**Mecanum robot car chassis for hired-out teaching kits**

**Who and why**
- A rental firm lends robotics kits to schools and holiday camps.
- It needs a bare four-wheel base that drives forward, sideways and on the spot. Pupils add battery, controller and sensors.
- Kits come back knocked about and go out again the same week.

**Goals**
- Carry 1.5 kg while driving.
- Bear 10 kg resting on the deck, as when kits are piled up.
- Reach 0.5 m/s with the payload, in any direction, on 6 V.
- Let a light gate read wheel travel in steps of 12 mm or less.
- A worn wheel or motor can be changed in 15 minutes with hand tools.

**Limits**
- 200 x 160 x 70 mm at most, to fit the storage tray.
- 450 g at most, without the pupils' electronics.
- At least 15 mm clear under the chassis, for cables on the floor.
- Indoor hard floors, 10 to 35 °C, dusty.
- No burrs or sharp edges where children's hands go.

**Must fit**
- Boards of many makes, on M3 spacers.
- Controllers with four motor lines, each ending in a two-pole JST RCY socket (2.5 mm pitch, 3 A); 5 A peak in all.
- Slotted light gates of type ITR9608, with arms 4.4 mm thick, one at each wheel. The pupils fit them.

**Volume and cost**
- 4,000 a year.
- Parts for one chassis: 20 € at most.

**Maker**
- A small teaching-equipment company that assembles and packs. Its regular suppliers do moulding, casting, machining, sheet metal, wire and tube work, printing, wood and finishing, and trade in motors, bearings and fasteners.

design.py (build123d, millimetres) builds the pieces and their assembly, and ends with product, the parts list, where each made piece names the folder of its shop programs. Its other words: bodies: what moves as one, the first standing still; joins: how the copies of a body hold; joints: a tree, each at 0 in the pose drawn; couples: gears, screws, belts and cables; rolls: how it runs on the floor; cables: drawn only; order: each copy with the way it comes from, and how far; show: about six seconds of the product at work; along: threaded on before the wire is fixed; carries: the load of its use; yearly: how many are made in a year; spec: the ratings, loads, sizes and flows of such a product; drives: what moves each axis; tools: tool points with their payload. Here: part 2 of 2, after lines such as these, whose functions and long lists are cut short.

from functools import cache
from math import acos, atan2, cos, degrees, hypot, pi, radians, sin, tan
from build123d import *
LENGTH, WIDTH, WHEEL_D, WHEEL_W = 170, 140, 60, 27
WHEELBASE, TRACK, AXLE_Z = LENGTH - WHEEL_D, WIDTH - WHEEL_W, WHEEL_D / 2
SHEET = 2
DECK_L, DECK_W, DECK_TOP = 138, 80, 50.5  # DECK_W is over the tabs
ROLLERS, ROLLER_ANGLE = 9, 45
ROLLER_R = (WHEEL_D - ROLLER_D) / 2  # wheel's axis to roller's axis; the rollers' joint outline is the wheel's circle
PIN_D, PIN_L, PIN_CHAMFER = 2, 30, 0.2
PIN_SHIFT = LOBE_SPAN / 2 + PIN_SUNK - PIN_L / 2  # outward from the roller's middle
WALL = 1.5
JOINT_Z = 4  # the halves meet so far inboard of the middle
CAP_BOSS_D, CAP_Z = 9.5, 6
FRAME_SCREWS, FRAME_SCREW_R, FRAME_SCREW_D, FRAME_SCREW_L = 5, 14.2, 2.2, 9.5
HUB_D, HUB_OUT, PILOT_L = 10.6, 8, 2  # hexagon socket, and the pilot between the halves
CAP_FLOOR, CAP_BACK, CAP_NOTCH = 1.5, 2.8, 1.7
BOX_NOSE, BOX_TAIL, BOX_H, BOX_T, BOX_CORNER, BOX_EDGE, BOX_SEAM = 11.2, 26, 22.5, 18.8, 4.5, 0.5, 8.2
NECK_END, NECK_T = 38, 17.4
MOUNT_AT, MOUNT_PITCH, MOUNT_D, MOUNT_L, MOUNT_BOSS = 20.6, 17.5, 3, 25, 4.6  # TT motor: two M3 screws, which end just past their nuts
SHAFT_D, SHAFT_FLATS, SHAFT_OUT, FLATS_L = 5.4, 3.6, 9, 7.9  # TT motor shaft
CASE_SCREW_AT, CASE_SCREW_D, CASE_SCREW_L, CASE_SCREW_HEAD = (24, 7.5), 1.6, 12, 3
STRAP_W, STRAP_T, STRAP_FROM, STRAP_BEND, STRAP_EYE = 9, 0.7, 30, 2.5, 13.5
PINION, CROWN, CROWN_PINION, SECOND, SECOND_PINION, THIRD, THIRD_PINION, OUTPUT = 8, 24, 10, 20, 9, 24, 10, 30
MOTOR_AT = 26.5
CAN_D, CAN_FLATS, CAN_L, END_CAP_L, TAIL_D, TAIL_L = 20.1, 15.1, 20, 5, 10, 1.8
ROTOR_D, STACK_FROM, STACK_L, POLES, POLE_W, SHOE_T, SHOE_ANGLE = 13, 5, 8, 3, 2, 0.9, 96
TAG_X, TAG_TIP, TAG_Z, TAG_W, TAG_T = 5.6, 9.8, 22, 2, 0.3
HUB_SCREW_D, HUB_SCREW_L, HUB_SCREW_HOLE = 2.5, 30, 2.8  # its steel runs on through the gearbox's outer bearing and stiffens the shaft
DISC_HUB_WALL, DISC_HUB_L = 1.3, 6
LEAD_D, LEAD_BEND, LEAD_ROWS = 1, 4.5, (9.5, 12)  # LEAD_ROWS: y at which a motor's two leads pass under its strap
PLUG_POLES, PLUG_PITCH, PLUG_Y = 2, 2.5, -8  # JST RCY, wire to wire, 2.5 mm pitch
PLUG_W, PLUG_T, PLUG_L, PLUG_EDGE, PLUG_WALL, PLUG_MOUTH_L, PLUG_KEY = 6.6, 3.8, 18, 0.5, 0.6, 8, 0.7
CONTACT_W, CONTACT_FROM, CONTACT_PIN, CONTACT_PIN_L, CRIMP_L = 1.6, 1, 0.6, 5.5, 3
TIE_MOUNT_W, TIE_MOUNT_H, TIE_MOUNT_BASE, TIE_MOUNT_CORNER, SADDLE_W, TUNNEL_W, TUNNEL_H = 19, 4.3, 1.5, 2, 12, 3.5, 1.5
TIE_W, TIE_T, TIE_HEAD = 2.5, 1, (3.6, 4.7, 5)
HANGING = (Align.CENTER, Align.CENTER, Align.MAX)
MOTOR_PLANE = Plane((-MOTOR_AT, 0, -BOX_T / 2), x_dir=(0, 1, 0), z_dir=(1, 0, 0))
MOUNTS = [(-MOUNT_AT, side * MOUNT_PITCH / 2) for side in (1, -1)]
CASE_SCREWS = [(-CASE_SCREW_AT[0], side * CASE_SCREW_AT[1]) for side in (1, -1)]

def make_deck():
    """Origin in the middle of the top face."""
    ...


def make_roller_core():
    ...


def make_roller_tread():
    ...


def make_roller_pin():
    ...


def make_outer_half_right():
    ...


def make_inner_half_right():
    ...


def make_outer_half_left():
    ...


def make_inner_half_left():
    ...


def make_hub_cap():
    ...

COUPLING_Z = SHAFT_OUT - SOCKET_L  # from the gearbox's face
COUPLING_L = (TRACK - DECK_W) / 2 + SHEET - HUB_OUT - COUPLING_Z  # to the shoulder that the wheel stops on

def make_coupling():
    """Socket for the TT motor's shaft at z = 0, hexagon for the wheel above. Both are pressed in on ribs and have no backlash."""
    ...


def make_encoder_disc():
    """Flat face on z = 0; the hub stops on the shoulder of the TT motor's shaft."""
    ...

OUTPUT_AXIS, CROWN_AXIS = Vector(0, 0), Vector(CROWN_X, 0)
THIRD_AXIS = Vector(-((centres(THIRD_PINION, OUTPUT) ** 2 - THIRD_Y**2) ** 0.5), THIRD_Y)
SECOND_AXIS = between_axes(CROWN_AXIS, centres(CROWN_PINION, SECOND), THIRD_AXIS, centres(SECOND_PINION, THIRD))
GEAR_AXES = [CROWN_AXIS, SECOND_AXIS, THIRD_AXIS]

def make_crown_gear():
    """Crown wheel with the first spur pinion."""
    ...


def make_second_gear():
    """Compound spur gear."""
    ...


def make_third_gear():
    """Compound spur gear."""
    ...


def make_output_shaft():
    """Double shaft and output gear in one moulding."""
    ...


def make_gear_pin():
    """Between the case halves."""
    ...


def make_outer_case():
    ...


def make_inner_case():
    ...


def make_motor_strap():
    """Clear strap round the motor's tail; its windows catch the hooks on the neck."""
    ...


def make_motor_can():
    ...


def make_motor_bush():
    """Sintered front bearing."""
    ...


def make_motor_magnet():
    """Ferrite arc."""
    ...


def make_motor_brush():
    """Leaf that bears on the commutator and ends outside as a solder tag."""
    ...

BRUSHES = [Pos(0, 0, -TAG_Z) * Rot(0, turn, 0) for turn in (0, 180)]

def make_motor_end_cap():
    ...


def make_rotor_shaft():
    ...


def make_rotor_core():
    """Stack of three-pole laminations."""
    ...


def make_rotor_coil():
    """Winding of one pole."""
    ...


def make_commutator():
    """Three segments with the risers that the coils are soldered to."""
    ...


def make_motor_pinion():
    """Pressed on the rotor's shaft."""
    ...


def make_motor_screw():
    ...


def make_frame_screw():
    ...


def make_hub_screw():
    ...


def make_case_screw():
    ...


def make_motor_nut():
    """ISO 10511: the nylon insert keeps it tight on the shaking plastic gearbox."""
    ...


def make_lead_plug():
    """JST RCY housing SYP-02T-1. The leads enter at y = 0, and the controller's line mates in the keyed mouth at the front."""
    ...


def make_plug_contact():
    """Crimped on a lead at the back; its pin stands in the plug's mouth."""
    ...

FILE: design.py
def make_tie_mount():
    """Its adhesive back is z = 0."""
    with BuildPart() as mount:
        for width, height in ((TIE_MOUNT_W, TIE_MOUNT_BASE), (SADDLE_W, TIE_MOUNT_H)):
            with BuildSketch():
                RectangleRounded(width, width, TIE_MOUNT_CORNER)
            extrude(amount=-height)
        with Locations((0, 0, -TIE_MOUNT_BASE)), PolarLocations(0, 2, 0, 180):
            Box(TIE_MOUNT_W, TUNNEL_W, TUNNEL_H, align=HANGING, mode=Mode.SUBTRACT)
    return mount.part


def make_cable_tie():
    """Drawn tight through the mount's tunnel and round the four plugs, two by two, its tail cut off; origin as the mount's."""
    top, bottom = -TIE_MOUNT_BASE - TUNNEL_H, -TIE_MOUNT_H - 2 * PLUG_T
    with BuildPart() as tie:
        with BuildSketch(Plane.XZ):
            with Locations((0, (top + bottom) / 2)):
                RectangleRounded(2 * (PLUG_W + TIE_T), top - bottom + 2 * TIE_T, PLUG_EDGE + TIE_T)
                RectangleRounded(2 * PLUG_W, top - bottom, PLUG_EDGE, mode=Mode.SUBTRACT)
        extrude(amount=TIE_W / 2, both=True)
        with Locations((PLUG_W, 0, (top + bottom) / 2)):
            Box(*TIE_HEAD, align=(Align.MIN, Align.CENTER, Align.CENTER))
    return tie.part


# ---------------------------------------------------------------- places

# Name, side (+1 right), end (+1 front), and the shaft's angle in teeth of the output gear.
CORNERS = [("rear right", 1, -1, 4), ("front left", -1, 1, 1), ("front right", 1, 1, 8), ("rear left", -1, -1, 0)]
HANDS = [-side * end for _, side, end, _ in CORNERS]  # +1: right-hand rollers
GEARBOXES = [Plane((side * (DECK_W / 2 - SHEET), end * WHEELBASE / 2, AXLE_Z), x_dir=(0, end, 0), z_dir=(side, 0, 0)).location for _, side, end, _ in CORNERS]
MOTORS = [box * MOTOR_PLANE.location for box in GEARBOXES]
SHAFTS = [box * Rot(0, 0, corner[3] * 360 / OUTPUT) for box, corner in zip(GEARBOXES, CORNERS)]
WHEELS = [shaft * Pos(0, 0, COUPLING_Z + COUPLING_L + HUB_OUT) for shaft in SHAFTS]
ROLLER_PLACES = [wheel * Rot(0, 0, k * 360 / ROLLERS) * Pos(ROLLER_R, 0, 0) * Rot(-hand * ROLLER_ANGLE, 0, 0)
                 for wheel, hand in zip(WHEELS, HANDS) for k in range(ROLLERS)]
TIE_MOUNT = Pos(0, PLUG_Y, DECK_TOP - SHEET)
PLUGS = [TIE_MOUNT * Pos(side * PLUG_W / 2, -PLUG_L / 2, -TIE_MOUNT_H - PLUG_T * (1 - end / 2)) for _, side, end, _ in CORNERS]  # the front motors' on top
OVER = Rot(180, 0, 0)

if __name__ == "__main__":
    outer_right, outer_left, inner_right, inner_left = make_outer_half_right(), make_outer_half_left(), make_inner_half_right(), make_inner_half_left()
    tread, core, pin, cap, coupling, disc = make_roller_tread(), make_roller_core(), make_roller_pin(), make_hub_cap(), make_coupling(), make_encoder_disc()
    outer_case, inner_case, strap, gear_pin = make_outer_case(), make_inner_case(), make_motor_strap(), make_gear_pin()
    crown, second, third, output = make_crown_gear(), make_second_gear(), make_third_gear(), make_output_shaft()
    can, bush, magnet, end_cap, brush = make_motor_can(), make_motor_bush(), make_motor_magnet(), make_motor_end_cap(), make_motor_brush()
    rotor_shaft, rotor_core, coil, commutator, pinion = make_rotor_shaft(), make_rotor_core(), make_rotor_coil(), make_commutator(), make_motor_pinion()
    plug, contact = make_lead_plug(), make_plug_contact()
    motor_screw, nut, frame_screw, hub_screw, case_screw = make_motor_screw(), make_motor_nut(), make_frame_screw(), make_hub_screw(), make_case_screw()
    assembly = Compound(children=[
        Pos(0, 0, DECK_TOP) * make_deck(),  # Deck-1
        *[wheel * outer_right for wheel in WHEELS[:2]],  # Outer half right
        *[wheel * outer_left for wheel in WHEELS[2:]],  # Outer half left
        *[wheel * OVER * inner_right for wheel in WHEELS[:2]],  # Inner half right
        *[wheel * OVER * inner_left for wheel in WHEELS[2:]],  # Inner half left
        *[place * tread for place in ROLLER_PLACES],  # Roller tread
        *[place * core for place in ROLLER_PLACES],  # Roller core
        *[place * Pos(0, 0, PIN_SHIFT) * pin for place in ROLLER_PLACES],  # Roller pin
        *[wheel * OVER * Pos(0, 0, JOINT_Z + WALL) * place * frame_screw for wheel in WHEELS for place in PolarLocations(FRAME_SCREW_R, FRAME_SCREWS)],  # Frame screw
        *[wheel * Pos(0, 0, CAP_Z) * cap for wheel in WHEELS],  # Hub cap
        *[wheel * Pos(0, 0, CAP_Z + CAP_FLOOR) * hub_screw for wheel in WHEELS],  # Hub screw
        *[shaft * Pos(0, 0, COUPLING_Z) * coupling for shaft in SHAFTS],  # Coupling
        *[shaft * Pos(0, 0, FLATS_L - SHAFT_OUT - BOX_T - DISC_HUB_L) * disc for shaft in SHAFTS],  # Encoder disc
        *[box * Pos(*at, SHEET) * motor_screw for box in GEARBOXES for at in MOUNTS],  # Motor screw
        *[box * Pos(*at, -BOX_T) * OVER * nut for box in GEARBOXES for at in MOUNTS],  # Motor nut
        *[box * outer_case for box in GEARBOXES],  # Gearbox outer case
        *[box * inner_case for box in GEARBOXES],  # Gearbox inner case
        *[box * Pos(*at, CASE_SCREW_HEAD - BOX_T) * OVER * case_screw for box in GEARBOXES for at in CASE_SCREWS],  # Gearbox screw
        *[box * Pos(at) * gear_pin for box in GEARBOXES for at in GEAR_AXES],  # Gear pin
        *[box * Pos(CROWN_AXIS) * crown for box in GEARBOXES],  # Crown gear
        *[box * Pos(SECOND_AXIS) * second for box in GEARBOXES],  # Second gear
        *[box * Pos(THIRD_AXIS) * third for box in GEARBOXES],  # Third gear
        *[shaft * output for shaft in SHAFTS],  # Output shaft
        *[box * strap for box in GEARBOXES],  # Motor strap
        *[motor * can for motor in MOTORS],  # Motor can
        *[motor * bush for motor in MOTORS],  # Motor bush
        *[motor * Rot(0, 0, turn) * magnet for motor in MOTORS for turn in (0, 180)],  # Motor magnet
        *[motor * end_cap for motor in MOTORS],  # Motor end cap
        *[motor * place * brush for motor in MOTORS for place in BRUSHES],  # Motor brush
        *[motor * rotor_shaft for motor in MOTORS],  # Rotor shaft
        *[motor * rotor_core for motor in MOTORS],  # Rotor core
        *[motor * Rot(0, 0, k * 360 / POLES) * coil for motor in MOTORS for k in range(POLES)],  # Rotor coil
        *[motor * commutator for motor in MOTORS],  # Commutator
        *[motor * pinion for motor in MOTORS],  # Motor pinion
        *[place * plug for place in PLUGS],  # Lead plug
        *[place * pole * contact for place in PLUGS for pole in GridLocations(PLUG_PITCH, 0, PLUG_POLES, 1)],  # Plug contact
        TIE_MOUNT * make_tie_mount(),  # Tie mount-1
        TIE_MOUNT * make_cable_tie(),  # Cable tie-1
    ])


# ---------------------------------------------------------------- product

def copies(name, corner, each=1):
    return [f"{name}-{corner * each + k + 1}" for k in range(each)]


def half(which, corner):
    return f"{which} half {'right' if HANDS[corner] > 0 else 'left'}-{corner % 2 + 1}"


def point(place, *at):
    return list((place * Pos(*at)).position)


def way(place, sign=1):
    return list(Plane(place).z_dir * sign)


GEAR_MOTOR = "TT gear motor with 1:48 gearbox, 3-6 V, 240 rpm, 1.2 A stall, shaft on both sides"
GEAR_MOTOR_PARTS = {  # copies in one unit, material, finish, grams each
    "Gearbox outer case": (1, "ABS", "#f7dc1e plastic", 2.7),
    "Gearbox inner case": (1, "ABS", "#f7dc1e plastic", 3.1),
    "Gearbox screw": (2, "steel", "zinc steel", 0.2),
    "Gear pin": (3, "steel", "steel", 0.25),
    "Crown gear": (1, "acetal (POM)", "white plastic", 0.4),
    "Second gear": (1, "acetal (POM)", "white plastic", 0.4),
    "Third gear": (1, "acetal (POM)", "white plastic", 0.5),
    "Output shaft": (1, "PA6", "white plastic", 1.4),
    "Motor strap": (1, "PVC", "clear", 0.4),
    "Motor can": (1, "steel", "zinc steel", 6.2),
    "Motor bush": (1, "sintered bronze", "bronze", 0.2),
    "Motor magnet": (2, "ferrite", "dark grey paint", 2.0),
    "Motor end cap": (1, "PA6", "black plastic", 0.8),
    "Motor brush": (2, "phosphor bronze", "copper", 0.06),
    "Rotor shaft": (1, "steel", "steel", 0.8),
    "Rotor core": (1, "electrical steel M400-50A", "steel", 3.6),
    "Rotor coil": (POLES, "copper", "copper", 0.9),
    "Commutator": (1, "copper", "copper", 0.5),
    "Motor pinion": (1, "acetal (POM)", "white plastic", 0.04),
}
PLUG = "JST RCY wire-to-wire plug SYP-02T-1 with two SYM-001T pin contacts, 3 A"
STALL_NM, NO_LOAD_RPM = 0.078, 240
PAYLOAD_KG = 1.5
STATIC_KG = 10

pieces = {
    "Deck": {"folder": "deck", "material": "aluminium 5052-H32", "finish": "#5f97e6 anodised aluminium"},
    "Outer half right": {"folder": "outer_half_right", "material": "ABS", "finish": "#1e1e22 glossy plastic"},
    "Outer half left": {"folder": "outer_half_left", "material": "ABS", "finish": "#1e1e22 glossy plastic"},
    "Inner half right": {"folder": "inner_half_right", "material": "ABS", "finish": "#1e1e22 glossy plastic"},
    "Inner half left": {"folder": "inner_half_left", "material": "ABS", "finish": "#1e1e22 glossy plastic"},
    "Roller core": {"folder": "roller_core", "material": "PP", "finish": "black plastic"},
    "Roller tread": {"folder": "roller_tread", "material": "TPE", "finish": "#38383b rubber"},
    "Roller pin": {"folder": "roller_pin", "material": "spring steel", "finish": "blackened steel"},
    "Hub cap": {"folder": "hub_cap", "material": "ABS", "finish": "#d9dadf paint"},
    "Coupling": {"folder": "coupling", "material": "PA6", "finish": "light grey plastic"},
    "Encoder disc": {"folder": "encoder_disc", "material": "ABS", "finish": "black plastic"},
    "Motor screw": {"bought": f"ISO7045 M{MOUNT_D}x{MOUNT_L}"},
    "Motor nut": {"bought": f"ISO10511 M{MOUNT_D}"},
    "Frame screw": {"bought": f"TAPPING {FRAME_SCREW_D}x{FRAME_SCREW_L}"},
    "Hub screw": {"bought": f"TAPPING {HUB_SCREW_D}x{HUB_SCREW_L}"},
    "Lead plug": {"bought": PLUG, "material": "PA6", "finish": "red plastic", "grams": 0.3},
    "Plug contact": {"bought": PLUG, "material": "phosphor bronze", "finish": "bronze", "grams": 0.08},  # tinned
    "Tie mount": {"bought": "self-adhesive cable tie mount 19 x 19", "material": "PA6", "finish": "black plastic", "grams": 0.8},
    "Cable tie": {"bought": "cable tie 2.5 x 100, nylon, 80 N", "material": "pa66", "finish": "black plastic", "grams": 0.3, "flexible": True},
    **{name: {"bought": GEAR_MOTOR, "material": material, "finish": finish, "grams": grams}
       for name, (_, material, finish, grams) in GEAR_MOTOR_PARTS.items()},
}
pieces["Motor strap"]["flexible"] = pieces["Motor brush"]["flexible"] = True

bodies, joints, couples, drives = {"chassis": ["Deck-1"]}, [], [], []
joins = [["Tie mount-1", "Deck-1", "glue"], ["Cable tie-1", "Tie mount-1", "tie"]]
fit_motors, fit_discs, fit_plugs, fit_wheels = [], [], {1: [], -1: []}, []
for c, (corner, side, end, _) in enumerate(CORNERS):
    box, wheel, n = GEARBOXES[c], f"{corner} wheel", c + 1
    out, inward = way(box), way(box, -1)
    screws, pins = copies("Frame screw", c, FRAME_SCREWS), copies("Roller pin", c, ROLLERS)

    # The wheel, with all that turns on the gear motor's shaft
    bodies[wheel] = [f"Output shaft-{n}", f"Encoder disc-{n}", f"Coupling-{n}", half("Inner", c), half("Outer", c), f"Hub cap-{n}", f"Hub screw-{n}", *screws, *pins]
    joints.append({"name": wheel, "type": "hinge", "on": "chassis", "moves": wheel, "at": point(box, 0, 0, -BOX_T / 2), "axis": [-1, 0, 0]})
    joins += [[f"Encoder disc-{n}", f"Output shaft-{n}", "press"], [f"Coupling-{n}", f"Output shaft-{n}", "press"], [f"Coupling-{n}", half("Inner", c), "press"],
              ["Cable tie-1", f"Lead plug-{n}", "tie"]]
    drives.append({"joint": wheel, "by": [f"Motor can-{n}", f"Rotor core-{n}"], "rated": STALL_NM / 4, "peak": STALL_NM, "speed": NO_LOAD_RPM * 6, "brake": False})

    # The gear train, from the wheel back to the rotor
    driver, mate = wheel, f"Output shaft-{n}"
    for gear, axis, ratio in (("Third gear", THIRD_AXIS, OUTPUT / THIRD_PINION), ("Second gear", SECOND_AXIS, THIRD / SECOND_PINION), ("Crown gear", CROWN_AXIS, SECOND / CROWN_PINION)):
        name = f"{corner} {gear.lower()}"
        bodies[name] = [f"{gear}-{n}"]
        joints.append({"name": name, "type": "hinge", "on": "chassis", "moves": name, "at": point(box, axis.X, axis.Y, -BOX_T / 2), "axis": [-1, 0, 0]})
        couples.append({"follows": name, "drive": driver, "ratio": -ratio, "between": [f"{gear}-{n}", mate], "unit": True})
        driver, mate = name, f"{gear}-{n}"
    rotor = f"{corner} rotor"
    bodies[rotor] = [f"Rotor shaft-{n}", f"Rotor core-{n}", *copies("Rotor coil", c, POLES), f"Commutator-{n}", f"Motor pinion-{n}"]
    joints.append({"name": rotor, "type": "hinge", "on": "chassis", "moves": rotor, "at": point(MOTORS[c], 0, 0, -CAN_L / 2), "axis": way(MOTORS[c], side)})
    couples.append({"follows": rotor, "drive": driver, "ratio": CROWN / PINION, "between": [f"Motor pinion-{n}", mate], "unit": True})

    # The rollers: the pins are pressed into the outer half first, and each then holds its roller for the inner half
    pin_steps, roller_steps = [], []
    for k in range(ROLLERS):
        r, name = c * ROLLERS + k, f"{corner} roller {k + 1}"
        place, roller = ROLLER_PLACES[r], [f"Roller core-{r + 1}", f"Roller tread-{r + 1}"]
        bodies[name] = roller
        joints.append({"name": name, "type": "hinge", "on": wheel, "moves": name, "at": point(place, 0, 0, 0), "axis": way(place)})
        joins += [[*reversed(roller), "overmould"], [pins[k], half("Outer", c), "press"]]
        pin_steps.append({"put": [pins[k]], "from": way(place, -1), "travel": PIN_L})
        roller_steps += [{"group": name, "steps": [{"put": roller[:1]}, {"put": roller[1:], "from": way(place), "travel": PIN_L}]},
                         {"put": [f"@{name}"], "from": way(place, -1), "travel": 40}]
    wheel_steps = [{"put": [half("Outer", c)]}, *pin_steps, *roller_steps,
                   {"put": [half("Inner", c)], "from": inward, "travel": 20}, {"put": screws, "from": inward, "travel": 25}]

    # The screws are driven from outside. Their nuts are held from the deck's open end, before any disc is in the way
    unit = [copy for name, (each, *_) in GEAR_MOTOR_PARTS.items() for copy in copies(name, c, each)]
    fit_motors += [
        {"put": unit, "path": [[-side * 12, 0, 0], [0, 0, -40]]},
        {"put": copies("Motor screw", c, 2), "from": out, "travel": 35},
        {"put": copies("Motor nut", c, 2), "path": [[-side * 11, 0, 0], [0, end * 45, 0]]},
    ]
    fit_discs.append({"put": [f"Encoder disc-{n}"], "path": [[-side * 10, 0, 0], [0, 0, -35]]})
    # The plug comes with its motor, on leads that are soldered on beforehand
    fit_plugs[end].append({"put": [f"Lead plug-{n}", *copies("Plug contact", c, PLUG_POLES)], "from": [0, 0, -1], "travel": 35})
    fit_wheels += [
        {"put": [f"Coupling-{n}"], "from": out, "travel": 15},
        {"group": wheel, "steps": wheel_steps},
        {"put": [f"@{wheel}"], "from": out, "travel": 20},
        {"put": [f"Hub cap-{n}"], "from": out, "travel": 12},
        {"put": [f"Hub screw-{n}"], "from": out, "travel": 40},
    ]

order = [{"put": ["Deck-1"]}, *fit_motors, *fit_discs, {"put": ["Tie mount-1"], "from": [0, 0, -1], "travel": 35},
         *fit_plugs[1], *fit_plugs[-1], {"put": ["Cable tie-1"], "in_place": "tied"}, *fit_wheels]


def lead(corner, up):
    """A motor lead: from its solder tag round the can, under the strap, and in a loop to the back of its plug."""
    _, side, end, _ = CORNERS[corner]
    axis_x, tag_y = DECK_W / 2 - SHEET - BOX_T / 2, WHEELBASE / 2 - MOTOR_AT - TAG_Z
    flat_x, row, over = axis_x - (CAN_FLATS + NECK_T) / 4, end * LEAD_ROWS[up < 0], CAN_D / 2 + 2 * LEAD_D
    clear = STRAP_W / 2 + 2 * LEAD_D
    plug = PLUGS[corner].position
    pole_x, loop_y, tier = abs(plug.X) + up * PLUG_PITCH / 2, plug.Y - LEAD_BEND, plug.Z - AXLE_Z
    loop_r = LEAD_BEND + (up < 0) * PLUG_PITCH
    route = [  # x from the middle, y, and the height over the axle; then its direction
        ((axis_x + TAG_TIP - TAG_W / 2, end * tag_y, up * (TAG_X + TAG_T)), (0, 0, up)),
        ((axis_x, (end * tag_y + row) / 2, up * over), (-1, end * 0.2, 0)),
        ((flat_x, row, up * clear), (0, 0, -up)),
        ((flat_x, row, -up * clear), (0, 0, -up)),
    ]
    if up > 0:  # it leaves the strap downward, and turns up again
        route += [((flat_x - LEAD_BEND, row, -clear - LEAD_BEND), (-1, 0, 0)), ((flat_x - 2 * LEAD_BEND, row, -clear), (0, 0, 1))]
    if end > 0:  # a front lead runs back beside the plugs
        route.append(((pole_x + 2 * loop_r, 0, tier), (0, -1, 0)))
    elif up < 0:
        route.append(((flat_x - LEAD_BEND / 2, row - LEAD_BEND, clear + LEAD_BEND), (-0.6, -1, 0)))
    route += [
        ((pole_x + 2 * loop_r, loop_y, tier), (0, -1, 0)),
        ((pole_x + loop_r, loop_y - loop_r, tier), (-1, 0, 0)),
        ((pole_x, loop_y, tier), (0, 1, 0)),
        ((pole_x, plug.Y + CRIMP_L, tier), (0, 1, 0)),
    ]
    return {"d": LEAD_D, "finish": "black plastic",
            "through": [["chassis", [side * x, y, AXLE_Z + z], [side * u, v, w]] for (x, y, z), (u, v, w) in route]}


product = {
    "name": "Mecanum wheel chassis",
    "yearly": 4000,
    "pieces": pieces,
    "bodies": bodies,
    "joins": joins,
    "joints": joints,
    "couples": couples,
    "drives": drives,
    "rolls": {"along": [0, 1, 0], "wheels": [[f"{corner[0]} wheel", *copies("Roller tread", c, ROLLERS)] for c, corner in enumerate(CORNERS)]},
    "tools": [{"on": "Deck-1", "at": [0, 0, DECK_TOP], "payload_kg": PAYLOAD_KG}],
    "carries": [{"on": ["Deck-1"], "newtons": STATIC_KG * 9.8}],
    # Supply: 3 to 6 V DC, 5 A peak, from the builder's battery through the switch, fuse and four H-bridges of the builder's controller.
    # Each bridge feeds one motor (0.25 A idle, about 1.2 A stalled) through that motor's plug and two 26 AWG leads; shorting them brakes it.
    # The controller's four lines, with JST SYR-02T sockets, come down through the deck's large hole and run back, away from the discs,
    # to the plugs' mouths. The tie takes their pull, so none reaches the solder tags.
    # The chassis has no board, brake or stop button of its own, and the light gates for the discs are the builder's.
    "cables": [lead(c, up) for c in range(len(CORNERS)) for up in (1, -1)],
    "order": order,
    "show": [{"move": {"roll": pi * WHEEL_D}, "seconds": 2}, {"move": {"roll": -pi * WHEEL_D / 2}, "seconds": 2.5}, {"move": {"roll": 0}, "seconds": 1.5}],
    "spec": {"size": [WIDTH, LENGTH, WHEEL_D], "grams": 400, "volts": 6},
}
